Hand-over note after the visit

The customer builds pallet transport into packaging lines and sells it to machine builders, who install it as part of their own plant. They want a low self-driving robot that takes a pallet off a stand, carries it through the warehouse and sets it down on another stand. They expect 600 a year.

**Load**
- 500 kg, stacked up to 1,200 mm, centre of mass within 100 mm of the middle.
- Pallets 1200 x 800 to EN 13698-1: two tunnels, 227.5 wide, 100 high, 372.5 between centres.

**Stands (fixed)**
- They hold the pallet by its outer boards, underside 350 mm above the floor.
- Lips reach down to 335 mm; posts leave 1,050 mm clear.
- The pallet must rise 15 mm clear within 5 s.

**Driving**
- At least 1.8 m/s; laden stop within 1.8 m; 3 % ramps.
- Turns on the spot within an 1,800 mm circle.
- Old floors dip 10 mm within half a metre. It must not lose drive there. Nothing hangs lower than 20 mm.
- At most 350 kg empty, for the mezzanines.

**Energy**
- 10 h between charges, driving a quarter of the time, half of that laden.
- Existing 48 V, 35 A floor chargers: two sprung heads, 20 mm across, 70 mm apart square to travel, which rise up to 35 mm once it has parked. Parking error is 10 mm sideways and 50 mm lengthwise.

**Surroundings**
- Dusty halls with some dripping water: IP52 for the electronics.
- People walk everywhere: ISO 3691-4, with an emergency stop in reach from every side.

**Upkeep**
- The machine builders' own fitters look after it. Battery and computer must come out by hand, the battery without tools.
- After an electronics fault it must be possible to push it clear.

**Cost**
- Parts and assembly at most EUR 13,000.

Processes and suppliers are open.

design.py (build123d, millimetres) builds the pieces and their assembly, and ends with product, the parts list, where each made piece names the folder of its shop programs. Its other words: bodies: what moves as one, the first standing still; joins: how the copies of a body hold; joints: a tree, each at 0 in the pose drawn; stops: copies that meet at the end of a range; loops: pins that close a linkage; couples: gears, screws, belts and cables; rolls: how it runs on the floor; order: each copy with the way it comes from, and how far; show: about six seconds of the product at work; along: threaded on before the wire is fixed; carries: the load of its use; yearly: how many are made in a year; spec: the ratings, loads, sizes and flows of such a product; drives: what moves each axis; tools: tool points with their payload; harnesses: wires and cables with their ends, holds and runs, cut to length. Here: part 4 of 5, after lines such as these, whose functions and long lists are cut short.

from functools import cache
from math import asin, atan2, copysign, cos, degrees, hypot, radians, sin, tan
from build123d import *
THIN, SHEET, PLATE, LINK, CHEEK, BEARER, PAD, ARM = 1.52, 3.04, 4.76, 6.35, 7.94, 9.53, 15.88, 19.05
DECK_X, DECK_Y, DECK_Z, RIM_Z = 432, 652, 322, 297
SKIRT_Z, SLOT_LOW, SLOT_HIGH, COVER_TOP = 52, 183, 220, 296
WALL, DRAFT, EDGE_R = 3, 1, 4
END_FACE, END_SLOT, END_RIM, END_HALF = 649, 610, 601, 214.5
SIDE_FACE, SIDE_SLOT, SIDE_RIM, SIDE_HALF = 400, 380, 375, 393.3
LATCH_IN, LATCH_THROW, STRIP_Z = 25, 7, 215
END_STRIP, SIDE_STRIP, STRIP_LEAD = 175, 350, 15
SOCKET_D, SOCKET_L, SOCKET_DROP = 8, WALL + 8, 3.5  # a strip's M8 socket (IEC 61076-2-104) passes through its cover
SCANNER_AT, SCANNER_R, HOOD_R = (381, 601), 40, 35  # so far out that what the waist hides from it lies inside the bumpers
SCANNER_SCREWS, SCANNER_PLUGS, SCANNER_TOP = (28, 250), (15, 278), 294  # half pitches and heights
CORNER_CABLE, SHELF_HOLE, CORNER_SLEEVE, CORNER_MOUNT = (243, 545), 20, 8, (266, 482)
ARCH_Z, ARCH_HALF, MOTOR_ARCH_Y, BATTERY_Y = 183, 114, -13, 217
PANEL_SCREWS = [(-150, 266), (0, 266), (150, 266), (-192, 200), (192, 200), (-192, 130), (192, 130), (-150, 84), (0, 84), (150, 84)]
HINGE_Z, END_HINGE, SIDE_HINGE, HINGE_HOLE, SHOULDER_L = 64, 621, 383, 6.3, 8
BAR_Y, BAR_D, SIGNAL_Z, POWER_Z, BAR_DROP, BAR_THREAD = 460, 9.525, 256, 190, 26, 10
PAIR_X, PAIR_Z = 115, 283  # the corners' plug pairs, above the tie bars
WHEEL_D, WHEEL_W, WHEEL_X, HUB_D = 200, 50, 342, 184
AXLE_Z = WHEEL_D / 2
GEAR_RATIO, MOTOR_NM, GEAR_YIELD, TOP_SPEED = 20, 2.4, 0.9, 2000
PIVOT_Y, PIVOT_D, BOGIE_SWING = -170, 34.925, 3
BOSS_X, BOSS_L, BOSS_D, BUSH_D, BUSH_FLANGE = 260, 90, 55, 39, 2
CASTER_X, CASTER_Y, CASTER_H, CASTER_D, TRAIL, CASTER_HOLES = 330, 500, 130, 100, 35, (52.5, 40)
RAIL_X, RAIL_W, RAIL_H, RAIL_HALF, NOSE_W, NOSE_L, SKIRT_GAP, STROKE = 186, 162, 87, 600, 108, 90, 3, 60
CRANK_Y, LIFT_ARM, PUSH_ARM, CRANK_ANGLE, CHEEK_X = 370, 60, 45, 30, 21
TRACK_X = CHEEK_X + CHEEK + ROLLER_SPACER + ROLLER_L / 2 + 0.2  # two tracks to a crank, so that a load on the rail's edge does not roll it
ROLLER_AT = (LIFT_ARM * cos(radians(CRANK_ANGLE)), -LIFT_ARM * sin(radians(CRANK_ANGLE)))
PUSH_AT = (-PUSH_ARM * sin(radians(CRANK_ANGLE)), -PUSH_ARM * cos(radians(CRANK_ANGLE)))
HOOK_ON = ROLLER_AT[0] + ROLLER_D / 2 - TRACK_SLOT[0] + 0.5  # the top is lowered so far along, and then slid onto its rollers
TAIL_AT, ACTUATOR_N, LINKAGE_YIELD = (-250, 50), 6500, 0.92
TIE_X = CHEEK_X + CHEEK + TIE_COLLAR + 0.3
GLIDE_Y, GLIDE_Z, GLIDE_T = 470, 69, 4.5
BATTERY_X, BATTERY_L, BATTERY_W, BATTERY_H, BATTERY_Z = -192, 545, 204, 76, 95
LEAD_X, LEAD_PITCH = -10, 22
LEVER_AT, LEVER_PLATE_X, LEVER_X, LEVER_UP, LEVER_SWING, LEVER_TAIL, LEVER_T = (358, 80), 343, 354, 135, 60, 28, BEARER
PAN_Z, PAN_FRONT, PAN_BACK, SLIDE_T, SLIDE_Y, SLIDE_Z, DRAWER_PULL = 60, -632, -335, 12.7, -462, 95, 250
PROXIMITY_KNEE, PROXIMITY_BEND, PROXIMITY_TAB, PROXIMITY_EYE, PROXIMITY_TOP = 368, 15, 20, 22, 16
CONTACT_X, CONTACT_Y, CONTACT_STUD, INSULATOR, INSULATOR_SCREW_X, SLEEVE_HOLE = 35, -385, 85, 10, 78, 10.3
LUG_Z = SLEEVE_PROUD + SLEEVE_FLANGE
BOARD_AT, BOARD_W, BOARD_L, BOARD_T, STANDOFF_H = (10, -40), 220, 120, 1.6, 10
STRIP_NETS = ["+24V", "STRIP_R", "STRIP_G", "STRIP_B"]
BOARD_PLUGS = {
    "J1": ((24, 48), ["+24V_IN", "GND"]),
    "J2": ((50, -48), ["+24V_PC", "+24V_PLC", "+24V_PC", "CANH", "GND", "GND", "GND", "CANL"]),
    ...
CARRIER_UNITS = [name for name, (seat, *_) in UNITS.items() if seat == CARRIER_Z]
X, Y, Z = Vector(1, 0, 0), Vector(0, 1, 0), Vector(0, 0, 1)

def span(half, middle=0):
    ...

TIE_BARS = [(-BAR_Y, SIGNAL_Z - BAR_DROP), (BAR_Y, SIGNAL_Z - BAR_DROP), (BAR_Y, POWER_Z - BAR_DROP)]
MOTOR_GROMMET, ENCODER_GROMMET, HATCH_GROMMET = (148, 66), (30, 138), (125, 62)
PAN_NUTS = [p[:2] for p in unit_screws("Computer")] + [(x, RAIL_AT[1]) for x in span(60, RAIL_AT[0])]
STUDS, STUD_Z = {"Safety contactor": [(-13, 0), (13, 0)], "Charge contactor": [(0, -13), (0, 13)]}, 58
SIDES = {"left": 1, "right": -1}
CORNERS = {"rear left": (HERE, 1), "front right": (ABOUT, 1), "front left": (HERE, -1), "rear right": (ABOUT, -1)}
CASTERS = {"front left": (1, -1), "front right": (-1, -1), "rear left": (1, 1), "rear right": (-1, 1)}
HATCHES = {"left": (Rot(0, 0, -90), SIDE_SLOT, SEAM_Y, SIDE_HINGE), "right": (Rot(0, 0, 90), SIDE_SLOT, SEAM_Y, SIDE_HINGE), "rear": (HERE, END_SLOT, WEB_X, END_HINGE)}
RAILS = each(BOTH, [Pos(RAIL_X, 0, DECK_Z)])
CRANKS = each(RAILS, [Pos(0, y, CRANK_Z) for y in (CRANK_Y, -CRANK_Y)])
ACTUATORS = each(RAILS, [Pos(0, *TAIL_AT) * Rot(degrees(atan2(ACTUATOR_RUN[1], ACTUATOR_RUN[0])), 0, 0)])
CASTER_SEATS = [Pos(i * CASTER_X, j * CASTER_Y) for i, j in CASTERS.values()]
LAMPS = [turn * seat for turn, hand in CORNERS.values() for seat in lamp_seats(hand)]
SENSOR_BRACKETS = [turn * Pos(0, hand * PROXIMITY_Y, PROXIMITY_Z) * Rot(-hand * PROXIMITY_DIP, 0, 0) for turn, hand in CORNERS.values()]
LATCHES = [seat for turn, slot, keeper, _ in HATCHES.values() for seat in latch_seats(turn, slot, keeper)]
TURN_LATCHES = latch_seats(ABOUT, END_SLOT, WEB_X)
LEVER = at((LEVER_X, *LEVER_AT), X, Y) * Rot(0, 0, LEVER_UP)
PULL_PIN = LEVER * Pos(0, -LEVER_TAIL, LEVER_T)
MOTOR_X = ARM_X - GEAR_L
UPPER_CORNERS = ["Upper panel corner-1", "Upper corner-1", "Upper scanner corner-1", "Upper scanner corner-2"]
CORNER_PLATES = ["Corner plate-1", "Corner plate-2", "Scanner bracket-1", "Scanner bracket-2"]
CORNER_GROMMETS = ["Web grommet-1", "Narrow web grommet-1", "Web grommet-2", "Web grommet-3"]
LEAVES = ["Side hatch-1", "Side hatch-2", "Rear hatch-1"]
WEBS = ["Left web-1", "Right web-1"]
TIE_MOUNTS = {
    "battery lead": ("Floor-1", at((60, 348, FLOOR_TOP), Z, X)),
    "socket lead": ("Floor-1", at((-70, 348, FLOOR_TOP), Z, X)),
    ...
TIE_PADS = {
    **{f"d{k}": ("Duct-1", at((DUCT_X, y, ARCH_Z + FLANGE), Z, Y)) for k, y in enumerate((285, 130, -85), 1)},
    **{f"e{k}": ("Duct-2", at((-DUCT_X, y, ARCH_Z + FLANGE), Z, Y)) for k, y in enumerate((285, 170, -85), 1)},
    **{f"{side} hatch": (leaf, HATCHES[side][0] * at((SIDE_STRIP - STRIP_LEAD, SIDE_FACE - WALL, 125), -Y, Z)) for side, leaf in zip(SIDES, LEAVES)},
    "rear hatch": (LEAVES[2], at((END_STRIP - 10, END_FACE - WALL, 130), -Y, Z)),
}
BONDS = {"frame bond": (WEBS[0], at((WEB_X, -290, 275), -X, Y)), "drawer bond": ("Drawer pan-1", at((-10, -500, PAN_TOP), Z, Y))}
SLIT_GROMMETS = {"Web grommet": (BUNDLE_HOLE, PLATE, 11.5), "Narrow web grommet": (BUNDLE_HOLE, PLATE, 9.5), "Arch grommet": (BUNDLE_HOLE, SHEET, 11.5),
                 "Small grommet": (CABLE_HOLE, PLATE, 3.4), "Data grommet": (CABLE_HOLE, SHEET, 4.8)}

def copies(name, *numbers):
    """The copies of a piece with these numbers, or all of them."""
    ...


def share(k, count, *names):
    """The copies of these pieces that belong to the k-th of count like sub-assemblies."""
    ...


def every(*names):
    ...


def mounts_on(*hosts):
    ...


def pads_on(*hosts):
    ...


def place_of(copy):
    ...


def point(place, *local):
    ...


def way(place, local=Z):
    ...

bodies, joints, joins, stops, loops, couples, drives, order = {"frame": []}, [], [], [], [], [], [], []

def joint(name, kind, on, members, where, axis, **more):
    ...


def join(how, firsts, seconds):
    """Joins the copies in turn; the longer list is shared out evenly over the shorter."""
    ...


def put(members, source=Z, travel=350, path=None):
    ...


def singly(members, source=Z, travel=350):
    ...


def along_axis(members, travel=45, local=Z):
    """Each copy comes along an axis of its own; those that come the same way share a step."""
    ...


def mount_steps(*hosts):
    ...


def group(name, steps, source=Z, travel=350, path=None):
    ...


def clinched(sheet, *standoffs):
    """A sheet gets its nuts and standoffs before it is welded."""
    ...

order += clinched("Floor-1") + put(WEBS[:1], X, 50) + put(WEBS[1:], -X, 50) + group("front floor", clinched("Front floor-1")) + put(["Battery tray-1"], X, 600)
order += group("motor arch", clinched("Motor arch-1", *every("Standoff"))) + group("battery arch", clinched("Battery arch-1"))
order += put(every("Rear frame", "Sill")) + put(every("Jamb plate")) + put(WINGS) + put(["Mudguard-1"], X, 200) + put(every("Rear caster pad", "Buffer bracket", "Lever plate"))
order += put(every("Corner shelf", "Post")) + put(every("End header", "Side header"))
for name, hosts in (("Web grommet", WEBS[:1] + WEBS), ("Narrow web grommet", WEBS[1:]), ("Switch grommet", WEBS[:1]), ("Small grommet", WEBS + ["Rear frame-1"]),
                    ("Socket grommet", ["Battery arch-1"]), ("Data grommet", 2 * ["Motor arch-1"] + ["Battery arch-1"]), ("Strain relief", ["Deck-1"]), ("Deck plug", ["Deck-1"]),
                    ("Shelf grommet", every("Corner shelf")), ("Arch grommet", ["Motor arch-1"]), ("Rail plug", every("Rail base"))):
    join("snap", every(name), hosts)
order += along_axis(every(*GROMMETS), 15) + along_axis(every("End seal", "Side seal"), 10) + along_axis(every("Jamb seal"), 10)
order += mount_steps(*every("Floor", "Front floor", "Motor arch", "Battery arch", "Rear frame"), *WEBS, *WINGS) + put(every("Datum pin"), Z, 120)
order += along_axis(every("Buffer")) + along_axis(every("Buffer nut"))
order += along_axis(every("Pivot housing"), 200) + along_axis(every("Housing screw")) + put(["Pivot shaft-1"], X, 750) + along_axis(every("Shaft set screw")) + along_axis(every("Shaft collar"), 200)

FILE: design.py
for k, name in enumerate(CASTERS):
    seat = CASTER_SEATS[k]
    joint(f"{name} swivel", "hinge", f"{name.split()[1]} bogie" if k < 2 else "frame", share(k, 4, "Caster fork"), point(seat, 0, 0, CASTER_H - 19), Z)
    for which, wheel in zip("ab", share(k, 4, "Caster wheel")):
        joint(f"{name} caster wheel {which}", "hinge", f"{name} swivel", [wheel], point(place_of(wheel), 0, 0, 24), X)


def caster_steps(k):
    return put(share(k, 4, "Caster plate", "Caster fork", "Caster wheel"), -Z, 140) + along_axis(share(k, 4, "Caster screw"), 25)


WHEEL_NM = round(MOTOR_NM * GEAR_RATIO * GEAR_YIELD)

for k, (side, s) in enumerate(SIDES.items()):
    def own(*names):
        return share(k, 2, *names)

    out = X * s
    joint(f"{side} bogie", "hinge", "frame",
          own("Bogie arm", "Front caster pad", "Pivot boss", "Pivot bush", "Gearbox", "Motor", "Motor screw", "Brake", "Brake screw", "Encoder", "Encoder screw", "Wheel spindle", "Shaft seal",
              "Spindle screw", "Bearing inner ring", "Retaining ring", "Ring screw") + share(k, 4, "Caster plate", "Caster screw") + mounts_on(*own("Motor")),
          (s * (BOSS_X + BOSS_L / 2), PIVOT_Y, AXLE_Z), X, range=span(BOGIE_SWING), holds_by="load")
    joint(f"{side} wheel", "hinge", f"{side} bogie", own("Wheel hub", "Tyre", "Bearing outer ring", "Drive cap", "Cap screw", "Cap set screw", "Key", "Gearbox output"), (s * WHEEL_X, 0, AXLE_Z), X)
    joint(f"{side} rotor", "hinge", f"{side} bogie", own("Rotor", "Gearbox input"), (s * MOTOR_X, 0, AXLE_Z), X)
    couples.append({"follows": f"{side} rotor", "drive": f"{side} wheel", "ratio": GEAR_RATIO, "between": own("Gearbox input", "Gearbox output"), "unit": True})
    drives.append({"joint": f"{side} wheel", "by": own("Motor", "Rotor"), "rated": WHEEL_NM, "peak": 2 * WHEEL_NM, "speed": round(degrees(TOP_SPEED / AXLE_Z)), "brake": True})
    stops += [{"joint": f"{side} bogie", "at": angle, "between": own("Bogie arm", "Front wing")} for angle in span(BOGIE_SWING)]
    join("weld", own("Front caster pad"), own("Bogie arm"))
    join("weld", own("Pivot boss"), own("Bogie arm"))
    join("press", own("Pivot bush"), own("Pivot boss"))
    join("press", own("Shaft seal"), own("Wheel spindle"))
    join("press", own("Bearing outer ring"), own("Wheel hub"))
    join("overmould", own("Tyre"), own("Wheel hub"))
    steps = put(own("Bogie arm")) + put(own("Front caster pad"), -Y, 80) + put(own("Pivot boss"), out, 50) + along_axis(own("Pivot bush"), 30, -Z)
    steps += put(own("Gearbox", "Gearbox output", "Gearbox input"), -out, 120) + group(f"{side} spindle", put(own("Wheel spindle")) + put(own("Shaft seal"), -out, 15), out, 110)
    steps += along_axis(own("Spindle screw")) + put(own("Motor", "Rotor"), -out, 50) + along_axis(own("Motor screw"), 120)
    steps += put(own("Brake"), -out, 50) + along_axis(own("Brake screw")) + put(own("Encoder"), -out, 20) + along_axis(own("Encoder screw")) + mount_steps(*own("Motor"))
    wheel = put(own("Wheel hub")) + put(own("Tyre"), out, 60)
    for rings in zip(own("Bearing inner ring"), own("Bearing outer ring")):
        wheel += put(list(rings), out, 70)
    steps += group(f"{side} tyred hub", wheel, out, 80)
    steps += put(own("Retaining ring"), out, 40) + along_axis(own("Ring screw")) + put(own("Key"), path=[Y * 8, out * 30])
    steps += put(own("Drive cap"), out, 40) + along_axis(own("Cap screw", "Cap set screw")) + caster_steps(k)
    order += group(f"{side} bogie", steps, out, 420) + put(own("Pivot washer"), out, 60) + along_axis(own("Pivot screw", "Collar screw")) + caster_steps(k + 2)


def swing_to_floor(proud):
    """How far a hatch opens until its top edge lies on the floor; proud: its face from its hinge."""
    along, out = COVER_TOP - HINGE_Z - EDGE_R - 0.5, proud - EDGE_R
    return round(90 + degrees(asin((HINGE_Z - EDGE_R) / hypot(along, out)) - atan2(out, along)) - 0.05, 1)


OPEN = {**dict.fromkeys(SIDES, swing_to_floor(SIDE_FACE - SIDE_HINGE)), "rear": swing_to_floor(END_FACE - END_HINGE)}
BATTERY_BAY = {"left latch a": LATCH_THROW, "left latch b": LATCH_THROW, "left hatch": OPEN["left"]}

# Supply and electronics
steps = put(["Contact insulator-1"]) + put(every("Charge contact"), -Z, 20) + put(every("Wave washer"), Z, 20) + put(every("Contact sleeve"), Z, 20)
steps += along_axis(every("Contact screw")) + along_axis(copies("Contact washer", 1, 2)) + along_axis(copies("Contact nut", 1, 2))
order += group("charging contacts", steps, -Z, 40) + along_axis(every("Insulator screw"))
order += put(["Battery socket-1"], X, 620) + along_axis(every("Socket screw"))
order += group("carrier", put(["Carrier plate-1"]) + put(every(*CARRIER_UNITS)) + along_axis(every("Carrier unit screw")))
order += along_axis(every("Carrier screw")) + put(every("Charge contactor", "Lift controller", "Converter", "Speaker", "Duct", "Power board")) + along_axis(every("Unit screw", "Board screw"))
order += put(every("Battery switch", "Switch shaft"), path=[-X * 20, Y * -5, Z * 300]) + along_axis(every("Switch screw")) + put(["Battery-1"], X, 620)
order += singly(every("Battery lever", "Lever washer", "Lever screw"), X, 40) + put(every("Pull pin sleeve", "Pull pin"), X, 40) + put(["Lever keeper-1"], X, 90) + along_axis(every("Keeper screw"))
joint("battery lever", "hinge", "frame", every("Switch shaft", "Battery lever", "Lever washer", "Lever screw", "Pull pin sleeve"), LEVER.position, X,
      range=[0, LEVER_SWING], after={**BATTERY_BAY, "pull pin": 6}, holds_by=["Pull pin-1", "Lever plate-1"])
joint("pull pin", "slide", "battery lever", ["Pull pin-1"], PULL_PIN.position, X,
      range=[0, 6], after=BATTERY_BAY, holds_by=every("Pull pin sleeve", "Pull pin"))
joint("battery", "slide", "frame", ["Battery-1"], (0, BATTERY_Y, BATTERY_Z), X, range=[0, BATTERY_L], comes_out=True,
      after={**BATTERY_BAY, "pull pin": 6, "battery lever": LEVER_SWING})

join("glue", every("Panel gasket", "Lid gasket"), every("Rear frame", "Lid ledge"))
join("press", every("Gasket spacer")[:len(PANEL_SCREWS)], ["Panel gasket-1"])
join("press", every("Gasket spacer")[len(PANEL_SCREWS):], every("Lid gasket"))
order += put(every("Tie bar")) + along_axis(every("Tie bar screw"), 20) + put(["Panel gasket-1"], Y, 90) + put(every("Gasket spacer")[:len(PANEL_SCREWS)], Y, 90)
steps = put(["Rear panel-1"]) + put(["Brake release-1"], -Y, 30) + put(["Service socket-1", "Panel nut-5"], Y, 30) + put(["Panel nut-6"], -Y, 30)
order += group("rear panel", steps, Y, 140) + along_axis(every("Panel screw"))

# Drawer
joint("drawer", "slide", "frame",
      every("Drawer pan", "Slide runner", "Runner screw", "Camera bracket", "Camera", "Camera screw", "Camera seal", "Computer", "Router", "Router screw", "DIN rail", "Safety PLC", "Drawer screw", "Front cover",
            "DIN rail screw", "Cover screw", "Camera panel", "Camera panel screw", "Turn latch")
      + copies("Latch bezel", 7, 8) + ["End strip-2", "Bond screw-2"] + mounts_on("Drawer pan-1") + every("Clinch nut")[-len(PAN_NUTS):],
      (0, SLIDE_Y, SLIDE_Z), -Y, range=[0, DRAWER_PULL], after={"front latch a": 90, "front latch b": 90})
for k, which in enumerate("ab"):
    joint(f"front latch {which}", "hinge", "drawer", share(k, 2, "Turn latch cam"), TURN_LATCHES[k].position, Y * (1 - 2 * k), range=[0, 90], holds_by=share(k, 2, "Turn latch", "Turn latch cam"))
join("weld", every("Camera bracket"), ["Drawer pan-1"])
join("glue", every("Camera seal"), every("Camera"))
join("snap", ["Safety PLC-1"], ["DIN rail-1"])
join("glue", every("End strip", "Side strip"), every("Rear hatch", "Front cover", "Side hatch"))
steps = clinched("Drawer pan-1") + put(every("Camera bracket")) + mount_steps("Drawer pan-1") + along_axis(every("Camera"), 20) + along_axis(every("Camera screw"), 10) + along_axis(every("Camera seal"), 10)
for k, s in enumerate(SIDES.values()):
    order += put(share(k, 2, "Slide", "Slide runner"), path=[X * -30 * s, Y * -430])
    stops.append({"joint": "drawer", "at": DRAWER_PULL, "between": share(k, 2, "Slide runner", "Slide")})
steps += group("front cover", put(["Front cover-1"]) + put(["End strip-2", "Camera panel-1"], -Y, 50) + along_axis(every("Camera panel screw")), -Y, 80) + along_axis(every("Cover screw"), 20)
steps += put(every("Computer", "DIN rail")) + along_axis(every("Drawer screw", "DIN rail screw")) + put(every("Router", "Safety PLC")) + along_axis(every("Router screw"))
order += along_axis(every("Slide screw"), 15) + group("drawer", steps, -Y, 330) + along_axis(every("Runner screw"), 20)


def latch_steps(members):
    """A latch goes in from inside: its bolt into the frame's window, then its neck through the cover."""
    seat = place_of(members[0])
    return put(members, path=[way(seat) * -10, way(seat, X) * -20, way(seat) * -10.8, Z * 150])


join("glue", every("Tie pad"), [host for host, _ in TIE_PADS.values()])
order += put(pads_on(*every("Duct")))

# Hatches
for k, (side, (turn, _, _, hinge)) in enumerate(HATCHES.items()):
    leaf = [LEAVES[k], every("Side strip", "End strip")[k], *pads_on(LEAVES[k])]
    joint(f"{side} hatch", "hinge", "frame", leaf + share(k, 3, "Latch") + copies("Latch bezel", 2 * k + 1, 2 * k + 2), point(turn, 0, hinge, HINGE_Z), way(turn, -X),
          range=[0, OPEN[side]], after={f"{side} latch {which}": LATCH_THROW for which in "ab"}, holds_by="hand")
    steps = put(leaf[:1]) + put(leaf[1:2], way(turn, Y), 50) + put(leaf[2:], way(turn, -Y), 60)
    order += group(f"{side} hatch", steps, way(turn, Y), 80) + put(share(k, 3, "Hatch washer"), way(turn, Y), 60)
    for pivot in share(k, 3, "Hatch pin"):
        order += put([pivot], path=[way(place_of(pivot)) * 100, *((way(turn, -Y) * 16, Z * -100) if side in SIDES else (way(turn, -Y) * 36, Z * 300))])
    for n, which in enumerate("ab", 2 * k):
        joint(f"{side} latch {which}", "slide", f"{side} hatch", share(n, 6, "Latch bolt"), point(LATCHES[n], 0, 0, -15), way(LATCHES[n], -X), range=[0, LATCH_THROW], holds_by=share(n, 6, "Latch", "Latch bolt"))
        order += latch_steps(share(n, 6, "Latch", "Latch bolt"))
for k in range(2):
    order += latch_steps(share(k, 2, "Turn latch", "Turn latch cam"))
order += along_axis(every("Latch bezel"), 50)

# Corners: with their three screws out, the covers slide off sideways, and the deck stays on.
join("glue", every("Lamp lens"), UPPER_CORNERS)
join("glue", every("Antenna"), UPPER_CORNERS[:2])
join("press", every("Corner sleeve")[::2], every("Lower corner", "Lower scanner corner"))
join("press", every("Corner sleeve")[1::2], UPPER_CORNERS)
for k, (name, lower, upper, stiffener) in enumerate(zip(CORNERS, every("Lower corner", "Lower scanner corner"), UPPER_CORNERS, CORNER_PLATES)):
    sideways, sleeves = way(SENSOR_BRACKETS[k], X), share(k, 4, "Corner sleeve")
    steps = put(share(k, 4, "Sensor bracket")) + along_axis(share(k, 4, "Proximity sensor"), 20, -Z) + along_axis(share(k, 4, "Sensor nut"), 20)
    order += group(f"{name} sensors", steps, sideways, 220) + along_axis(share(k, 4, "Sensor bracket screw"), 20)
    order += group(f"{name} skirt", put([lower]) + put(sleeves[::2], Z, 20), sideways, 220)
    steps = put([upper]) + put(sleeves[1::2], Z, 90) + put([stiffener], Z, 90) + mount_steps(stiffener)
    for n in (2 * k, 2 * k + 1):
        inward = -way(LAMPS[n])
        steps += group(f"lamp {n + 1}", put(share(n, 8, "Lamp lens")) + put(share(n, 8, "Lamp board"), inward, 20) + along_axis(share(n, 8, "Lamp screw"), 15), inward, 30)
    steps += along_axis(share(k, 4, "Stop button")) + along_axis(copies("Panel nut", k + 1), 40, -Z)
    if k == 0:
        steps += along_axis(every("Power button", "Mode key", "Resume button")) + along_axis(every("Button nut"), 25, -Z)
    if k < 2:
        steps += along_axis(share(k, 2, "Antenna"), 20, -Z)
    else:
        steps += along_axis(share(k - 2, 2, "Jack screw"), 15) + put(share(k - 2, 2, "Scanner", "Scanner hood"), Z, 120) + along_axis(share(k - 2, 2, "Scanner screw"), 15)
    order += group(f"{name} corner", steps, sideways, 220) + along_axis(share(k, 4, "Corner screw"))

# Belly cover and deck, once the harnesses are in
order += along_axis(every(*SLIT_GROMMETS), 15) + along_axis(every("Bond screw") + copies("Contact washer", 3, 4), 20)
order += singly(copies("Terminal nut", 1, 2, 4, 5, 6) + copies("Contact nut", 3, 4), Z, 20) + put(["Terminal nut-3"], path=[Z * 20, Y * -28, Z * 200])
order += put(["Belly cover-1"], -Z, 30) + along_axis(every("Belly screw"), 20)
join("glue", every("Deck seal", "Cross seal"), WEBS + ["End header-2", "Rear frame-1"])
order += put(every("Deck seal"), Z, 30) + put(every("Cross seal"), Z, 30)
join("weld", every("Deck bearer", "Cross bearer", "Lid ledge"), ["Deck-1"])
steps = put(["Deck-1"]) + put(every("Deck bearer", "Lid ledge"), -Z, 40) + put(every("Cross bearer"), -Z, 40)
steps += put(every("Bumper", "Scanner bumper"), -Z, 40) + along_axis(every("Bumper screw")) + put(every("Strain relief"), Z, 15)
order += group("deck", steps, Z, 60) + along_axis(every("Deck screw"))

# Lift: the actuator pushes crank a, the tie rods carry crank b along, and their four rollers raise the top.
RAIL_N = round(ACTUATOR_N * PUSH_ARM / LIFT_ARM * LINKAGE_YIELD)
TRACKS = {"outer": 1, "inner": -1}
for k, side in enumerate(SIDES):
    def own(*names):
        return share(k, 2, *names)

    rail, name = RAILS[k], f"{side} lift"
    cross, ahead = way(rail, X), way(rail, Y)
    joint(name, "slide", "frame", own("Rail top", "Track block", "Rail nose", "Nose screw", "Guide block", "Guide pin", "Guide screw"), point(rail, 0, 0, GLIDE_Z), Z, range=[0, STROKE])
    drives.append({"joint": name, "by": own("Actuator", "Actuator rod"), "rated": RAIL_N, "peak": 1.3 * RAIL_N, "speed": 17, "brake": True})
    stops += [{"joint": name, "at": 0, "between": own("Rail top", "Rail base")}, {"joint": name, "at": STROKE, "between": own("Actuator rod", "Lift stop")}]
    steps = put(own("Rail base")) + put(own("Base nose", "Tail lug", "Guide bridge", "Lift stop")) + along_axis(own("Glide button"), 15, -Z)
    linkage, rollers = put(own("Actuator", "Actuator rod")), along_axis(own("Roller spacer"))
    for n, which in enumerate("ab", 2 * k):
        def mine(*names):
            return share(n, 4, *names)

        crank = f"{side} crank {which}"
        joint(crank, "hinge", "frame", mine("Crank tube", "Crank cheek", "Crank bush", "Cheek bush", "Link pin", "Roller pin", "Roller spacer") + copies("Pin clip", n + 1, n + 7), CRANKS[n].position, cross)
        parts = put(mine("Crank tube")) + put(mine("Crank cheek")[:1], cross, 60) + put(mine("Crank cheek")[1:], -cross, 60) + along_axis(mine("Crank bush", "Cheek bush"), 25, -Z)
        for (track, s), roller, bush in zip(TRACKS.items(), mine("Roller"), mine("Roller bush")):
            joint(f"{side} {track} roller {which}", "hinge", crank, [roller, bush], place_of(roller).position, cross)
            rollers += group(f"{side} {track} roller {which}", put([roller]) + put([bush], cross, 20), cross * s, 30)
        linkage += group(crank, parts, ahead if which == "a" else -ahead, 100)
    for n, (which, s) in enumerate(TRACKS.items(), 2 * k):
        tie = f"{side} {which} tie rod"
        joint(tie, "hinge", f"{side} crank a", share(n, 4, "Tie rod", "Tie rod bush"), point(CRANKS[2 * k], s * TIE_X, *PUSH_AT), cross)
        loops.append({"between": [tie, f"{side} crank b"], "at": point(CRANKS[2 * k + 1], s * TIE_X, *PUSH_AT), "axis": cross})
        linkage += group(tie, put(share(n, 4, "Tie rod")) + put(share(n, 4, "Tie rod bush"), cross * -s, 15), cross * s, 60)
    joint(f"{side} actuator", "hinge", "frame", own("Actuator"), ACTUATORS[k].position, cross)
    joint(f"{side} actuator rod", "slide", f"{side} actuator", own("Actuator rod"), point(ACTUATORS[k], 0, 480, 0), way(ACTUATORS[k], Y))
    loops += [{"between": [f"{side} lift", f"{side} outer roller a"], "type": "slot", "along": ahead, "at": point(CRANKS[2 * k], TRACK_X, *ROLLER_AT), "axis": cross},
              {"between": [f"{side} actuator rod", f"{side} crank a"], "at": point(CRANKS[2 * k], 0, *PUSH_AT), "axis": cross}]
    linkage += put(own("Link pin"), -cross, 100) + put(copies("Pin clip", 2 * k + 7, 2 * k + 8), Z, 15)
    linkage += rollers + put(own("Roller pin"), -cross, 130) + put(copies("Pin clip", 2 * k + 1, 2 * k + 2), Z, 20)
    steps += group(f"{side} linkage", linkage, Z, 100) + put(own("Crank shaft"), -cross, 160) + put(own("Shaft clip"), Z, 40)
    steps += put(own("Tail pin"), -cross, 120) + put(copies("Pin clip", k + 5), Z, 50) + along_axis(own("Rail plug"), 15) + put(own("Limit switch"), Z, 100) + along_axis(own("Limit switch screw"))
    order += group(f"{side} rail", steps, Z, 60) + along_axis(own("Rail bolt"))
for k, side in enumerate(SIDES):
    steps = put(share(k, 2, "Rail top")) + put(share(k, 2, "Track block", "Guide block"), -Z, 100) + along_axis(share(k, 2, "Rail nose"), 110, Y) + along_axis(share(k, 2, "Nose screw"))
    order += group(f"{side} top", steps, path=[way(RAILS[k], Y) * HOOK_ON, Z * 110]) + put(share(k, 2, "Guide pin"), Z, 90) + along_axis(share(k, 2, "Guide screw"), 20)
for host, names in (("Rail base", ("Base nose", "Tail lug", "Guide bridge", "Lift stop")), ("Rail top", ("Track block", "Guide block"))):
    for name in names:
        join("weld", every(name), every(host))
join("weld", every("Crank cheek"), every("Crank tube"))
join("press", every("Crank bush"), every("Crank tube"))
join("press", every("Cheek bush"), every("Crank cheek"))
join("press", every("Tie rod bush"), every("Tie rod"))
join("press", every("Roller bush"), every("Roller"))
join("snap", every("Glide button"), every("Rail base"))
order += put(every("Lid gasket", "Deck plug"), Z, 120) + put(every("Gasket spacer")[len(PANEL_SCREWS):], Z, 120)
order += put(every("Lid"), Z, 120) + along_axis(every("Lid screw")) + put(["Pallet-1"], Z, 120)
joint("pallet", "slide", "left lift", ["Pallet-1"], (0, 0, DECK_Z + RAIL_H), Z, range=[0, RAIL_H + STROKE], loose=True)  # it lies on both rails, which the controller runs together


# ---------------------------------------------------------------- wiring
# +48V_BAT  battery, 48 V 34 Ah, with its own 50 A fuse, through the lever's switch to the fuse block: 50 A at most, in single 16 mm2 leads
# +48V      50 A fuse, both safety contactors, branch fuses: 25 A to each motor controller (18 A), 10 A to the lift controller (2 x 5 A)
# CHARGE    50 A fuse, charge contactor, contacts under the front, 35 A. The PLC closes the contactor only at the dock and at standstill, while the battery's monitor allows it,
#           and refuses to drive until the mirror contact shows it open. A flat pack is charged by cable, at its own inlet behind the left hatch.
# +24V_IN   10 A fuse, converter, power board; there 4 A to computer and router, 4 A to the PLC, and 2 A each to the logic of motor and lift controllers, to the sensors, and to the lights
#           with the power button's lamp. The button starts the converter through the board, which then holds it on. Pressed again, or on a flat battery, the board tells the computer
#           over CAN, and lets go once that has shut down.
# RELEASE   2 A fuse, brake release. This switch takes both brake coils off their controllers and lays them in series across the battery, 0.5 A, so it needs no electronics.
#           Its fifth pole tells the PLC, which keeps the torque off. The brake resistors stay in, and drag with 75 N at 0.3 m/s.
# Each motor hangs on its controller through its brake contactor. Each encoder has one port for the controller, and one for the PLC's speed monitor, which picks the scanners' fields.
# A stop follows a ramp of 1.1 m/s2, from 1.8 m/s at most, laden or empty, so that a high load does not tip the robot on a slope.
# At standstill, or at once if the speed leaves that ramp, the PLC drops the contactors, takes the torque off on two channels and cuts the brakes' supply; brakes and resistors alone
# need 1.5 m laden, for which the fields are set, and it keeps the field at which the stop began.
# Static charge goes to the floor through the four conductive casters. Casters, deck and rails are screwed onto masked, bare seats, and the drawer has a bonding lead.
# A shift's mean draw is 145 W (computer 18, scanners 12, PLC 8, router and cameras 8, coils and brakes 13, lights and sensors 6, losses 15, driving and lifting 65): 10 h on 90 % of 1632 Wh.


class Harness(dict):
    """One harness: its ends, holds, runs, wires and cables."""

    def __init__(self, name, after):
        super().__init__(name=name, after=after, ends={}, holds={}, runs=[], wires=[], cables=[])

    def end(self, name, copy, by, where, out=Z, row=X, **more):
        """where, out and row are in the piece's own coordinates."""
        place = place_of(copy)
        self["ends"][name] = {"on": copy, "by": by, "at": point(place, *where), "out": way(place, out), "row": way(place, row), **more}

    def plug(self, name, board, ref, **more):
        self["ends"][name] = {"board": board, "ref": ref, **more}

    def hold(self, name, where, along, **how):
        self["holds"][name] = {"at": Vector(where), "along": along, **how}

    def mount(self, name, d, hold=None):
        """A tie round a bundle of that diameter, on the tie mount or pad of that name."""
        kind, table = ("Tie mount", TIE_MOUNTS) if name in TIE_MOUNTS else ("Tie pad", TIE_PADS)
        place = table[name][1]
        self.hold(hold or name, point(place, 0, 0, 6 + d / 2), way(place, X), tie=f"{kind}-{list(table).index(name) + 1}")

    def grip(self, name, copy):
        """A grommet that closes round the cable."""
        place = place_of(copy)
        self.hold(name, point(place, 0, 0, SHEET / 2), way(place), by=copy)

    def on_bar(self, name, bar, x, d):
        y, z = TIE_BARS[bar - 1]
        self.hold(name, (x, y, z + (BAR_D + d) / 2 + 2), X, tie=f"Tie bar-{bar}")

    def run(self, first, last, *points, **more):
        self["runs"].append({"via": [first, CUT_LENGTHS.get(self["name"], {}).get(last, 0), *points, last], **more})

    def drop(self, hold, end):
        """A run from a tie bar to a terminal below it, led past the side of the bar."""
        start = self["holds"][hold]["at"]
        toward = self["ends"][end]["at"] - start
        self.run(hold, end, start + Vector(copysign(35, toward.X), copysign(20, toward.Y), -10))

    def wire(self, net, first, last, size, amps):
        self["wires"].append([net, first, last, size, amps])

    def cable(self, kind, d, first, last, nets=(), pins=1, to=1, amps=0.2):
        """pins, to: those of the two ends, or the first of a row."""
        pins, to = (range(p, p + len(nets)) if isinstance(p, int) else p for p in (pins, to))
        cores = [[net, str(a), str(b), colour, amps] for net, a, b, colour in zip(nets, pins, to, CORE_COLOURS)]
        self["cables"].append({"kind": kind, "d": d, "from": first, "to": last, **({"cores": cores} if cores else {"amps": amps})})

    def pair(self, other, name, by, where, along, row=Y):
        """An inline plug pair; along points from this harness to the other."""
        for own, mate, out in ((self, other, -along), (other, self, along)):
            own["ends"][name] = {"by": by, "at": Vector(where), "out": out, "row": row, "mates": f"{mate['name']}.{name}", "keyed": "label and length"}

    def through(self, other, pair, kind, d, first, last, nets=(), pins=1, to=1, amps=0.2):
        """A cable to the next free pins of a pair, and a like one on from there in the other harness."""
        pin = 1 + sum(len(c.get("cores", ())) for c in self["cables"] if c["to"] == pair)
        self.cable(kind, d, first, pair, [net.split(">")[0] for net in nets], pins, pin, amps)
        other.cable(kind, d, pair, last, nets, pin, to, amps)


CORE_COLOURS = "brown white green yellow grey pink blue red".split()
THREADED = {"fitted_in_place": True}
# Where a bundle leaves the sealed bay, hot-melt fills the gaps between its cables under a lined shrink sleeve, so that the grommet closes on one round, solid body.
BLOCKED = {"cover": "shrink"}
# The free length of each run, by the end or hold that it leads to
CUT_LENGTHS = {
    "Power": {
        "p3": 83, "p4": 78, "p5": 78, "e1": 220, "shelf": 215, "converter": 270, "lift": 140, "left dc": 135, "left phases": 135, "left feedback": 175, "left short in": 120,
        "left short out": 125, "right short in": 120, "right short out": 125, "right dc": 135, "right phases": 135, "right feedback": 210, "fuse out": 135, "return": 145,
        "feed": 155, "kcb": 102, "kca": 120, "right tail": 160, "left tail": 160, "pad plus": 87, "pad minus": 87, "right encoder": 80, "left encoder": 80, "release": 105,
        "right motor": 120, "right brake": 48, "left motor": 120, "left brake": 48, "charge lead": 340, "left motor lead": 305, "right motor lead": 435, "right arch": 185,
        "left arch": 180,
    },
    "24 V supply": {"board": 250},
    "Signal": {
        "J2": 255, "J4": 230, "J5": 220, "J7": 220, "stops front": 155, "stops rear": 200, "plc panel": 140, "plc out": 145, "pc supply": 100, "pc audio": 125,
        "router supply": 160, "port 1": 160, "port 2": 170, "port 3": 180, "pan": 138, "J3": 260, "J6": 250, "J8": 240, "coil lead": 305, "lift": 260, "charge coil": 220,
        "r1": 235, "r2": 100, "coil 1": 200, "coil 2": 200, "r3": 135, "left short coil": 195, "right short coil": 195, "service": 120, "left drive": 180, "right drive": 200,
        "right web": 150, "remote": 155, "web": 140, "drawer": 520, "f1": 300, "plc drives": 190, "plc speed": 195, "right speed": 94, "left speed": 94, "front strip": 325,
        "frame bond": 120, "left speaker": 225, "left arch": 275, "right speaker": 470, "right arch": 335, "left pair": 115, "f2": 115, "front right pair": 125,
        "front right coax": 120, "front left pair": 165, "front left data": 165, "drawer bond": 150, "J9": 265, "release": 125, "rear pair": 170, "rear left pair": 140,
        "rear left coax": 150, "rear left buttons": 140, "rear right pair": 140, "rear right data": 130, "right pair": 33, "radio 1": 195, "radio 2": 205,
    },
    "Computer link": {"b": 140},
    "PLC link": {"b": 240},
    "Left camera": {"b": 85},
    "Right camera": {"b": 115},
    "Left lift": {"controller": 380, "actuator": 125, "feedback": 105, "down": 145, "up": 260},
    "Right lift": {"controller": 275, "actuator": 125, "feedback": 105, "down": 145, "up": 260},
    "Contactor link": {"b": 91},
    "Feed link": {"b": 62},
    "Battery plus": {"battery lead": 135, "Socket grommet-1": 81, "socket lead": 180, "Switch grommet-1": 165, "b": 86},
    "Battery minus": {"left return": 165, "b": 290, "Socket grommet-2": 81, "right return": 155},
    "Switch link": {"Switch grommet-2": 86, "b": 145},
    "Fuse link": {"b": 87},
    "Battery monitor": {"arch": 81, "drive": 165},
    "Rear left corner": {
        "stop": 115, "lamp 1": 190, "lamp 2": 170, "power button": 155, "mode key": 155, "resume button": 160, "rear left pair": 105, "plate": 60, "rear left coax": 105,
        "rear left buttons": 115, "sensors": 255, "antenna": 165, "sensor 1": 115, "sensor 2": 230,
    },
    "Front right corner": {
        "stop": 115, "lamp 1": 195, "lamp 2": 170, "front right pair": 105, "plate": 60, "front right coax": 105, "sensors": 255, "antenna": 170, "sensor 1": 115,
        "sensor 2": 230,
    },
    "Front left corner": {
        "stop": 115, "lamp 1": 195, "lamp 2": 170, "scanner": 100, "scanner data": 100, "front left pair": 105, "plate": 60, "front left data": 100, "sensors": 255,
        "sensor 1": 110, "sensor 2": 230,
    },
    "Rear right corner": {
        "stop": 115, "lamp 1": 195, "lamp 2": 170, "scanner": 100, "scanner data": 100, "rear right pair": 105, "plate": 60, "rear right data": 100, "sensors": 255,
        "sensor 1": 110, "sensor 2": 230,
    },
    "Left hatch": {"hinge": 130, "hatch": 155, "left strip": 140, "left pair": 100},
    "Right hatch": {"hinge": 110, "hatch": 155, "right strip": 140, "right pair": 75},
    "Rear hatch": {"hinge": 80, "hatch": 165, "rear strip": 105, "rear pair": 115},
}

BEFORE_HATCHES, BEFORE_DECK = "Runner screw-4", "Corner screw-12"
CAN, COIL_NETS = ("2x0.22 twisted pair flex cable", 3.4), ("COIL", "0V", "MIRROR_TEST", "MIRROR")

SOCKET_LEADS = [("Battery socket-1", "lead", (LEAD_X, 32, k * LEAD_PITCH), Y) for k in (-1, 0, 1)]
SWITCH_ENDS = [("Battery switch-1", "ferrule", (0, y, -36), -Z) for y in span(LEAD_PITCH / 2)]

# The heavy leads lie singly: from one end, by grommets, tie mounts and points, to the other.
links = []
for name, net, amps, (first, *route, last) in (
        ("Battery plus", "+48V_CELL", 50, (SOCKET_LEADS[0], "Socket grommet-1", (-165, 368, 80), "socket lead", "battery lead", "Switch grommet-1", SWITCH_ENDS[0])),
        ("Battery minus", "GND", 50, (SOCKET_LEADS[1], "Socket grommet-2", (-165, 368, 135), "right return", "left return", (190, 390, 165), (203, 450, 135), (190, 485, 110),
                                      ("Terminal bar-1", "ferrule", (25, 0, 24)))),
        ("Switch link", "+48V_BAT", 50, (SWITCH_ENDS[1], "Switch grommet-2", (172, 360, 120), (160, 380, 132), ("Fuse block-1", "ferrule", (0, -16, 40)))),
        ("Fuse link", "+48V_FUSED", 46, (("Fuse block-1", "ferrule", (0, 0, 40)), (135, 409, 122), ("Safety contactor-1", "ring M6", (13, 0, STUD_Z), X, Z))),
        ("Contactor link", "+48V_MID", 46, (("Safety contactor-1", "ring M6", (-13, 0, STUD_Z), Y, Z), (55, BAR_Y, 115), ("Safety contactor-2", "ring M6", (-13, 0, STUD_Z), -Y, Z))),
        ("Feed link", "+48V", 46, (("Safety contactor-2", "ring M6", (13, 0, STUD_Z), X, Z), ("Branch fuse block-1", "ferrule", (-24, 0, 24))))):
    link, start, points = Harness(name, BEFORE_DECK), "a", []
    link.end("a", *first)
    link.end("b", *last)
    for step in (*route, "b"):
        if isinstance(step, str):
            if step in TIE_MOUNTS:
                link.mount(step, 8)
            elif step != "b":
                link.grip(step, step)
            link.run(start, step, *points)
            start, points = step, []
        else:
            points.append(step)
    link.wire(net, "a.1", "b.1", f"16 mm2 {'black' if net == 'GND' else 'red'} silicone", amps)
    links.append(link)

# The CAN bus runs on through both motor controllers, and ends in the battery's monitor.
monitor = Harness("Battery monitor", BEFORE_DECK)
monitor.grip("arch", "Data grommet-3")
monitor.end("battery", *SOCKET_LEADS[2])
monitor.end("drive", "Motor controller-2", "Micro-Fit 2x1", (-26, -5, 45), keyed="label")
monitor.run("battery", "arch")
monitor.run("arch", "drive", (-195, 420, 150))
monitor.cable("2x0.34 screened twisted pair cable", 4.8, "battery", "drive", ["CANH", "CANL"], amps=0.05)

power = Harness("Power", BEFORE_DECK)
for name, x, d in (("p2", 115, 22), ("p3", 35, 22), ("p4", -40, 26), ("p5", -115, 26)):
    power.on_bar(name, 3, x, d)
for name, d in (("e1", 21), ("e2", 20), ("e3", 15), ("charge lead", 14), ("shelf", 9)):
    power.mount(name, d)
for a, b in (("p2", "p3"), ("p3", "p4"), ("p4", "p5")):
    power.run(a, b)
power.run("p5", "e1", cover="ties")
power.run("e1", "e2", **{"in": "Duct-2"})
power.run("e2", "e3", **{"in": "Duct-2"})
power.end("fuse out", "Fuse block-1", "ferrule", (12, 14, 40), pitch=15)
power.end("return", "Terminal bar-1", "ferrule", (-7, 0, 24), pitch=9)
power.end("feed", "Branch fuse block-1", "ferrule", (10, 0, 24), pitch=12)
for end in ("fuse out", "return", "feed"):
    power.drop("p2", end)
for end, stud, hold in zip(("kca", "kcb"), STUDS["Charge contactor"], ("e2", "e1")):
    power.end(end, "Charge contactor-1", "ring M6", (*stud, STUD_Z), -X, Z)
    power.run(hold, end)
power.run("e3", "charge lead", (-180, -132, 197), (-135, -142, 155), (-85, -140, 95), (-22, -165, 58))
for name, copy in (("pad plus", "Contact screw-3"), ("pad minus", "Contact screw-4")):
    power.end(name, copy, "ring M6", (0, 0, -INSULATOR - PLATE - LUG_Z), -Y, -Z)
    power.run("charge lead", name)
power.end("converter", "Converter-1", "pluggable 5.08 2", (0, 50, 40))
power.end("lift", "Lift controller-1", "pluggable 5.08 2", (-30, 32, 32))
power.run("p5", "shelf", (-140, 390, 205), (-125, 328, 200), cover="ties")
power.run("shelf", "converter", (30, 312, 230), (100, 285, 275))
power.run("shelf", "lift", (-20, 305, 250))
for net, a, b, colour in (("CHARGE", "fuse out.1", "kcb.1", "orange"), ("CHARGE_PAD", "kca.1", "pad plus.1", "orange"), ("GND", "pad minus.1", "return.1", "black")):
    power.wire(net, a, b, f"16 mm2 {colour} silicone", 35)
power.wire("+48V_AUX", "fuse out.2", "converter.1", "2.5 mm2 red", 4)
power.wire("GND", "return.2", "converter.2", "2.5 mm2 black", 4)
power.wire("+48V_LIFT", "feed.3", "lift.1", "2.5 mm2 red", 10)
power.wire("GND", "return.3", "lift.2", "2.5 mm2 black", 10)
power.end("release", "Brake release-1", "Micro-Fit 2x5", (0, 15, -45), Y, keyed="label")
power.run("p3", "release", (65, 490, 172))
power.wire("+48V_RELEASE", "fuse out.3", "release.9", "AWG22 red silicone", 0.5)
power.wire("GND", "return.6", "release.10", "AWG22 black silicone", 0.5)
for k, (side, s) in enumerate(SIDES.items(), 1):
    drive, shorting, motor = f"Motor controller-{k}", f"Brake contactor-{k}", f"Motor-{k}"
    power.end(f"{side} dc", drive, "ferrule", (0, -58, 45), pitch=12)
    power.end(f"{side} phases", drive, "ferrule", (0, 58, 45), pitch=10)
    power.end(f"{side} feedback", drive, "Micro-Fit 2x5", (-10, -30, 45), keyed="label")
    power.end(f"{side} short in", shorting, "ferrule", (0, 15 * s, 52), pitch=10)
    power.end(f"{side} short out", shorting, "ferrule", (0, 0, 52), pitch=10)
    power.end(f"{side} motor", motor, "Deutsch 4", (56, 0, -68), Z, Y, keyed="length", amps=25, mm2=4)  # the sealed DTP series, with size 12 contacts
    power.end(f"{side} brake", f"Brake-{k}", "Superseal 2", (37, 0, -22), X, Y, keyed="label")
    power.end(f"{side} encoder", f"Encoder-{k}", "M8 8", (19, 0, -14), X, Y, keyed="label")
    power.mount(f"{side} tail", 6)
    for end in ("dc", "phases", "feedback"):
        power.drop(f"p{k + 3}", f"{side} {end}")
    for end in ("short in", "short out"):
        power.drop("p4", f"{side} {end}")
    x, y = s * MOTOR_GROMMET[0], MOTOR_GROMMET[1]
    power.mount(f"{side} motor lead", 12)
    power.run("e2", f"{side} motor lead", (-180, 120, 250), (-100, 120, 245), (-55 * s, 100, 210), cover="braid")
    power.grip(f"{side} arch", f"Arch grommet-{k}")
    power.run(f"{side} motor lead", f"{side} arch", (x - 35 * s, y, 228), **BLOCKED)
    for end, off in (("motor", -5), ("tail", 6)):
        power.run(f"{side} arch", f"{side} {end}", (x + 8 * s, y + off, 115))
    power.run(f"{side} tail", f"{side} brake")
    power.run(f"{side} tail", f"{side} encoder", *(point(place_of(f"Encoder-{k}"), r, 0, z) for r, z in ((80, 14), (72, -8))))
    power.wire("+48V", f"feed.{k}", f"{side} dc.1", "10 mm2 red silicone", 18)
    power.wire("GND", f"return.{k + 3}", f"{side} dc.2", "10 mm2 black silicone", 18)
    for n, (phase, colour) in enumerate(zip("UVW", ("brown", "black", "grey")), 1):
        power.wire(f"{phase}{k}", f"{side} phases.{n}", f"{side} short in.{n}", f"AWG12 {colour} silicone", 18)
        power.wire(f"{phase}{k}_MOTOR", f"{side} short out.{n}", f"{side} motor.{n}", f"AWG12 {colour} silicone", 18)
    power.cable("8x0.14 screened robot cable", 4.6, f"{side} feedback", f"{side} encoder", [f"{net}{k}" for net in ("+5V_", "0V_", "SIN", "COS", "A", "B", "DATA", "CLOCK")], amps=0.1)
    for n, (net, colour) in enumerate(((f"BRAKE{k}", "red"), (f"BRAKE{k}_0V", "black"))):
        power.wire(f"{net}_OUT", f"{side} feedback.{9 + n}", f"release.{4 * k - 3 + n}", f"AWG22 {colour} silicone", 0.5)
        power.wire(net, f"release.{4 * k - 1 + n}", f"{side} brake.{1 + n}", f"AWG22 {colour} silicone", 0.5)

supply = Harness("24 V supply", BEFORE_DECK)
supply.end("converter", "Converter-1", "pluggable 5.08 2", (0, -50, 40), keyed="coding pin")
supply.plug("board", "Power board-1", "J1")
supply.run("converter", "board", (100, 145, 270), (45, 40, 265), cover="twisted")
supply.wire("+24V_IN", "converter.1", "board.1", "1.5 mm2 red", 7)
supply.wire("GND", "converter.2", "board.2", "1.5 mm2 black", 7)

# The main loom is bought finished and laid in from above. The corners' and hatches' harnesses part from it at plug pairs inside the bay; drawer and bogies part at their units' own plugs.
signal = Harness("Signal", BEFORE_DECK)
for name, bar, x, d in (("f1", 1, 110, 15), ("f2", 1, 0, 15), ("r1", 2, 110, 26), ("r2", 2, 20, 22), ("r3", 2, -110, 12)):
    signal.on_bar(name, bar, x, d)
for name, d in (("d1", 22), ("d2", 24), ("d3", 24), ("web", 26), ("drawer", 26), ("pan", 4), ("coil lead", 4), ("right web", 4)):
    signal.mount(name, d)
signal.run("d2", "d1", **{"in": "Duct-1"})
signal.run("d2", "d3", **{"in": "Duct-1"})
signal.run("web", "drawer", (140, -300, 235), (50, -240, 220), (-12, -250, 135), cover="braid")
for a, b in (("d3", "web"), ("web", "f1"), ("f1", "f2"), ("d1", "r1"), ("r1", "r2"), ("r2", "r3")):
    signal.run(a, b, cover="ties")
for ref in list(BOARD_PLUGS)[1:]:
    signal.plug(ref, "Power board-1", ref, keyed="label and length")
    y = BOARD_AT[1] + BOARD_PLUGS[ref][0][1]
    if ref == "J9":
        signal.run("d2", ref, (180, 70, 240), (100, 45, 268))
    elif ref in ("J3", "J6", "J8"):
        signal.run("d2", ref, (180, 65, 240), (120, y + 20, 262), cover="ties")
    else:
        signal.run("d3", ref, (185, -35, 235), (125, y + 15, 265), cover="ties")

for name, copy, by, where in (("stops front", "Safety PLC-1", "pluggable 3.81 8", (-30, 48, 85)), ("stops rear", "Safety PLC-1", "pluggable 3.81 8", (25, 48, 85)),
                              ("plc panel", "Safety PLC-1", "pluggable 3.81 12", (-28, 48, 58)), ("plc drives", "Safety PLC-1", "pluggable 3.81 12", (25, 48, 58)),
                              ("plc out", "Safety PLC-1", "pluggable 3.81 16", (-15, 48, 31)), ("plc speed", "Safety PLC-1", "Micro-Fit 2x6", (36, 48, 31)),
                              ("pc supply", "Computer-1", "pluggable 3.81 4", (50, 64, 22)), ("pc audio", "Computer-1", "Micro-Fit 2x2", (20, 64, 22)),
                              ("router supply", "Router-1", "Micro-Fit 2x1", (38, 36, 13)), *((f"port {n}", "Router-1", "RJ45", (38 - 15 * n, 36, 13)) for n in (1, 2, 3)),
                              *((f"radio {n}", "Router-1", "SMA", (52 - 18 * n, 36, 31)) for n in (1, 2))):
    signal.end(name, copy, by, where, Y, keyed="label and length")
    signal.run("drawer", name, *([point(place_of(copy), where[0] + 20, 115, where[2] + 10)] if by == "SMA" else []))
NETS = {ref: nets for ref, (_, nets) in BOARD_PLUGS.items()}
for pin, (end, to, amps) in enumerate((("pc supply", 1, 1.3), ("plc panel", 9, 1.8), ("router supply", 1, 0.3)), 1):
    signal.cable("2x0.5 flex cable", 4.4, "J2", end, [NETS["J2"][pin - 1], "GND"], (pin, pin + 4), to, amps)
signal.cable(*CAN, "J2", "pc supply", ["CANH", "CANL"], (4, 8), 3)

for k, (name, hold) in enumerate(zip(BONDS, ("web", "drawer")), 1):
    signal.end(name, f"Bond screw-{k}", "ring M4", (0, 0, 0), X, Z)
    signal.run(hold, name)
signal.wire("FRAME", "frame bond.1", "drawer bond.1", "2.5 mm2 green-yellow flex", 0.1)
signal.end("remote", "Converter-1", "JST PH 2", (15, 0, 40), Z, Y)
signal.run("d1", "remote", (175, 235, 245), (145, 222, 258))
signal.wire("REMOTE", "J9.1", "remote.1", "AWG24 violet", 0.01)

# A corner comes off with its own harness: the pairs are parted, the slit grommet is taken out, and the two sensors are unplugged from below.
branches = []
for k, ((name, (turn, hand)), ref, node, wall) in enumerate(zip(CORNERS.items(), ("J3", "J4", "J5", "J6"), ("r2", "f2", "f2", "r2"), CORNER_GROMMETS)):
    def here(x, y, z):
        return point(turn, x, hand * y, z)

    def parting(what, by, y):
        pair = f"{name} {what}"
        signal.pair(corner, pair, by, here(PAIR_X, BAR_Y + y, PAIR_Z), way(turn, X))
        signal.run(node, pair)
        corner.run("wall", pair)
        return corner, pair

    corner = Harness(f"{name.capitalize()} corner", BEFORE_DECK)
    branches.append(corner)
    main = parting("pair", "Micro-Fit 2x10", 0)
    corner.grip("wall", wall)
    corner.mount(name, 12, "plate")
    corner.mount(f"{name} sensors", 5, "sensors")
    corner.run("wall", "plate", **BLOCKED)
    corner.run("plate", "sensors", here(295, 520, 262), here(265, 545, 280), here(*CORNER_CABLE, 245), here(*CORNER_CABLE, 212))
    corner.end("stop", f"Stop button-{k + 1}", "M12 4", (0, 0, -34), -Z)
    corner.run("plate", "stop")
    signal.through(*main, "4x0.25 flex cable", 3.8, f"stops {name.split()[0]}", "stop", [f"STOP{k + 1}_{net}" for net in ("A_TEST", "A", "B_TEST", "B")], 1 + 4 * (k // 2), amps=0.05)
    for n, points in enumerate(([here(280, 530, 255), here(255, 585, 290)], [here(320, 495, 245), here(365, 490, 255)])):
        lamp, sensor = f"lamp {n + 1}", f"sensor {n + 1}"
        corner.plug(lamp, f"Lamp board-{2 * k + n + 1}", "J1")
        corner.run("plate", lamp, *points)
        signal.through(*main, "4x0.22 cable", 3.4, ref, lamp, ["+24V"] + [f"{net}>{net.split('_')[0]}" for net in NETS[ref][1:4]], 1 + 4 * n, amps=0.05)
        corner.end(sensor, f"Proximity sensor-{2 * k + n + 1}", "M8 4", (0, 0, PROXIMITY_TOP), keyed="length")
        corner.run("sensors", sensor, here(262 + 115 * n, 630, 160))
        signal.through(*main, "3x0.14 cable", 2.9, ref, sensor, NETS[ref][8 + 3 * n:11 + 3 * n], 9 + 3 * n, (1, 3, 4), 0.05)
    if hand < 0:
        for end, y, coding in zip(("scanner", "scanner data"), span(SCANNER_PLUGS[0]), "AD"):
            corner.end(end, f"Scanner-{k - 1}", "M12 4", (-SCANNER_R - 4, y, SCANNER_PLUGS[1]), -X, Y, keyed=f"{coding} coding")
            corner.run("plate", end)
        signal.through(*main, "2x0.34 cable", 3.8, ref, "scanner", NETS[ref][14:], 15, (1, 3), 0.3)
        signal.through(*parting("data", "RJ45", 27), "Cat5e flex patch cable", 4, f"port {k - 1}", "scanner data")
    else:
        corner.end("antenna", f"Antenna-{k + 1}", "SMA", (0, 0, -8), -Z)
        corner.run("plate", "antenna")
        signal.through(*parting("coax", "SMA", -24), "50 ohm low-loss flex coax", 2.8, f"radio {k + 1}", "antenna")
    if k == 0:
        panel = parting("buttons", "Micro-Fit 2x6", 30)
        for end, source, nets, pins in (("power button", "J9", ["BUTTON", "GND", "+24V", "GND"], (2, 5, 3, 6)), ("mode key", "plc panel", ["MODE_TEST", "AUTO", "MANUAL"], 1),
                                        ("resume button", "plc panel", ["RESUME_TEST", "RESUME", "RESUME_LAMP", "RESUME_LAMP_0V"], 5)):
            corner.end(end, f"{end.capitalize()}-1", "M8 4", (0, 0, -20), -Z, keyed="label")
            corner.run("plate", end)
            signal.through(*panel, f"{len(nets)}x0.14 flex cable", 3.2, source, end, nets, pins, amps=0.05)

for k, (side, s) in enumerate(SIDES.items(), 1):
    signal.end(f"coil {k}", f"Safety contactor-{k}", "Micro-Fit 2x2", (0, -18 * s, STUD_Z), keyed="label")
    signal.end(f"{side} short coil", f"Brake contactor-{k}", "Micro-Fit 2x1", (0, -17 * s, 52), keyed="label")
    signal.end(f"{side} drive", f"Motor controller-{k}", "Micro-Fit 2x7", (-18, 32, 45), keyed="label")
    signal.end(f"{side} speaker", f"Speaker-{k}", "M8 4", (0, 0, 26), keyed="length")
    signal.run("r1", f"coil {k}", (75, BAR_Y - 70 * s, 200))
    signal.run("r2", f"{side} short coil", (0, BAR_Y - 70 * s, 200))
    signal.run("r3", f"{side} drive", (-128 + 45 * s, BAR_Y + 35, 210))
    signal.run("web", f"{side} speaker", (185, -170, 185), (135, -205, 150), *([(-80, -205, 150)] if s < 0 else []))
    signal.cable("4x0.25 flex cable", 3.8, "plc out", f"coil {k}", [f"K{k}_{net}" for net in COIL_NETS], 4 * k - 3)
    signal.cable("2x0.25 flex cable", 3.2, "plc out", f"{side} short coil", [f"SHORT{k}_COIL", f"SHORT{k}_0V"], 7 + 2 * k)
    signal.cable("6x0.25 flex cable", 5.6, "plc drives", f"{side} drive", [f"DRIVE{k}_{net}" for net in ("STO_A", "STO_B", "STO_0V", "BRAKE_24V", "BRAKE_0V", "STOP")], 6 * k - 5, (5, 6, 7, 12, 13, 14), 0.5)
    signal.end(f"{side} speed", f"Encoder-{k}", "M8 6", (-19, 0, -14), -X, Y)
    signal.grip(f"{side} arch", f"Data grommet-{k}")
    signal.run("web", f"{side} arch", (190, -165, 185), (s * ENCODER_GROMMET[0] + 45, -178, 145))
    signal.run(f"{side} arch", f"{side} speed")
    signal.cable("6x0.14 screened robot cable", 5, "plc speed", f"{side} speed", [f"SPEED{k}_{net}" for net in ("5V", "0V", "SIN", "SIN_REF", "COS", "COS_REF")], 6 * k - 5, amps=0.1)
    signal.cable("2x0.25 flex cable", 3.2, "pc audio", f"{side} speaker", [f"AUDIO{k}", f"AUDIO{k}_RETURN"], 2 * k - 1, amps=0.8)
signal.end("charge coil", "Charge contactor-1", "Micro-Fit 2x2", (18, 0, STUD_Z), keyed="label")
signal.end("lift", "Lift controller-1", "Micro-Fit 2x2", (50, -5, 32), keyed="label")
signal.end("release", "Brake release-1", "Micro-Fit 2x2", (0, -15, -35), -Y, keyed="label")
signal.end("service", "Service socket-1", "RJ45", (0, 0, -20), -Z)
signal.run("d2", "coil lead", (180, 185, 250), (115, 200, 250), (60, 165, 205))
signal.run("coil lead", "charge coil", (-60, 175, 235), (-90, 225, 285))
signal.run("d2", "lift", (180, 185, 250), (85, 225, 265))
signal.run("r1", "release", (62, 500, 268))
signal.run("r2", "service")
signal.cable("4x0.25 flex cable", 3.8, "plc out", "charge coil", [f"KC_{net}" for net in COIL_NETS], 13)
signal.cable("4x0.34 twisted pair cable", 4.6, "J8", "lift", ["CANH", "CANL", "+24V_DRIVE", "GND"], (4, 8, 2, 6))
signal.cable("4x0.34 twisted pair cable", 4.6, "J8", "left drive", ["CANH", "CANL", "+24V_DRIVE", "GND"], (3, 7, 1, 5), amps=0.4)
signal.cable("4x0.34 twisted pair cable", 4.6, "left drive", "right drive", ["CANH", "CANL", "+24V_DRIVE", "GND"], 8)
signal.cable("3x0.14 flex cable", 3.2, "plc panel", "release", ["RELEASE_TEST", "RELEASE_OFF", "RELEASE_ON"], (4, 11, 12), amps=0.05)
signal.cable("Cat5e flex patch cable", 4, "port 3", "service")

# Each status strip has a sealed plug, so that its hatch can come off; its lead is tied to the hatch, loops over the hinge, and is changed by itself.
HATCH_PAIRS = {"left": ((192, -285, 140), -Z), "right": ((-203, 383, 146), Vector(0, -1, -2).normalized(), X), "rear": ((150, 543, 165), -Z)}
for n, (side, copy, half) in enumerate((("left", "Side strip-1", SIDE_STRIP), ("right", "Side strip-2", SIDE_STRIP), ("rear", "End strip-1", END_STRIP), ("front", "End strip-2", END_STRIP))):
    x, angled = half - STRIP_LEAD, {"exit": -Z} if side == "rear" else {}
    socket, cable = (f"{side} strip", copy, "M8 4", (x, -SOCKET_L, -SOCKET_DROP), -Y), ("4x0.22 flex cable", 3.4, "J7", f"{side} strip", STRIP_NETS, 1 + 4 * n, 1, 0.35)
    if side not in HATCHES:
        signal.end(*socket)
        signal.cable(*cable)
        continue
    lead, (turn, slot) = Harness(f"{side.title()} hatch", BEFORE_HATCHES if angled else BEFORE_DECK), HATCHES[side][:2]
    branches.append(lead)
    lead.end(*socket, **angled)
    signal.pair(lead, f"{side} pair", "Micro-Fit 2x2", *HATCH_PAIRS[side])
    signal.through(lead, f"{side} pair", *cable)
    lead.mount(f"{side} hatch", 4, "hatch")
    lead.mount(f"{side} hinge", 4, "hinge")
    lead.grip("wall", f"Small grommet-{n + 1}")
    lead.run("wall", f"{side} pair")
    lead.run("wall", "hinge")
    lead.run("hinge", "hatch", point(turn, x + 10, slot - 8, 85))
    lead.run("hatch", f"{side} strip", *([] if angled else [point(turn, x, slot - 28, 166), point(turn, x, slot - 62, 194)]))
signal.run("web", "left pair")
signal.run("r3", "right web")
signal.run("right web", "right pair")
signal.run("r1", "rear pair", (160, 520, 235))
signal.run("drawer", "pan", (20, -415, 80))
signal.run("pan", "front strip", (10, -535, 140), (-60, -560, 205), (-135, -545, 220))

harnesses = [*links, monitor, power, supply, signal, *branches]
for name, kind, ends, points in (
        ("Computer link", "Cat5e patch cable", (("Router-1", "RJ45", (-37, 36, 13), Y), ("Computer-1", "RJ45", (-55, 64, 22), Y)), [(-150, -375, 115)]),
        ("PLC link", "Cat5e patch cable", (("Router-1", "RJ45", (-22, 36, 13), Y), ("Safety PLC-1", "RJ45", (-54, 10, 85), -X, Y)), [(-115, -420, 165), (-40, -465, 180)]),
        ("Left camera", "USB cable", (("Camera-1", "USB-C", (0, 36, -22), -Z), ("Computer-1", "USB-A", (60, -50, 55), Z)), [(-15, -560, 185)]),
        ("Right camera", "USB cable", (("Camera-2", "USB-C", (0, 36, -22), -Z), ("Computer-1", "USB-A", (75, -30, 52), X, Y)), [(25, -550, 108)])):
    lead = Harness(name, "Router screw-2")
    lead.end("a", *ends[0])
    lead.end("b", *ends[1])
    lead.run("a", "b", *points)
    lead.cable(kind, 4, "a", "b", amps=0.4)
    harnesses.append(lead)
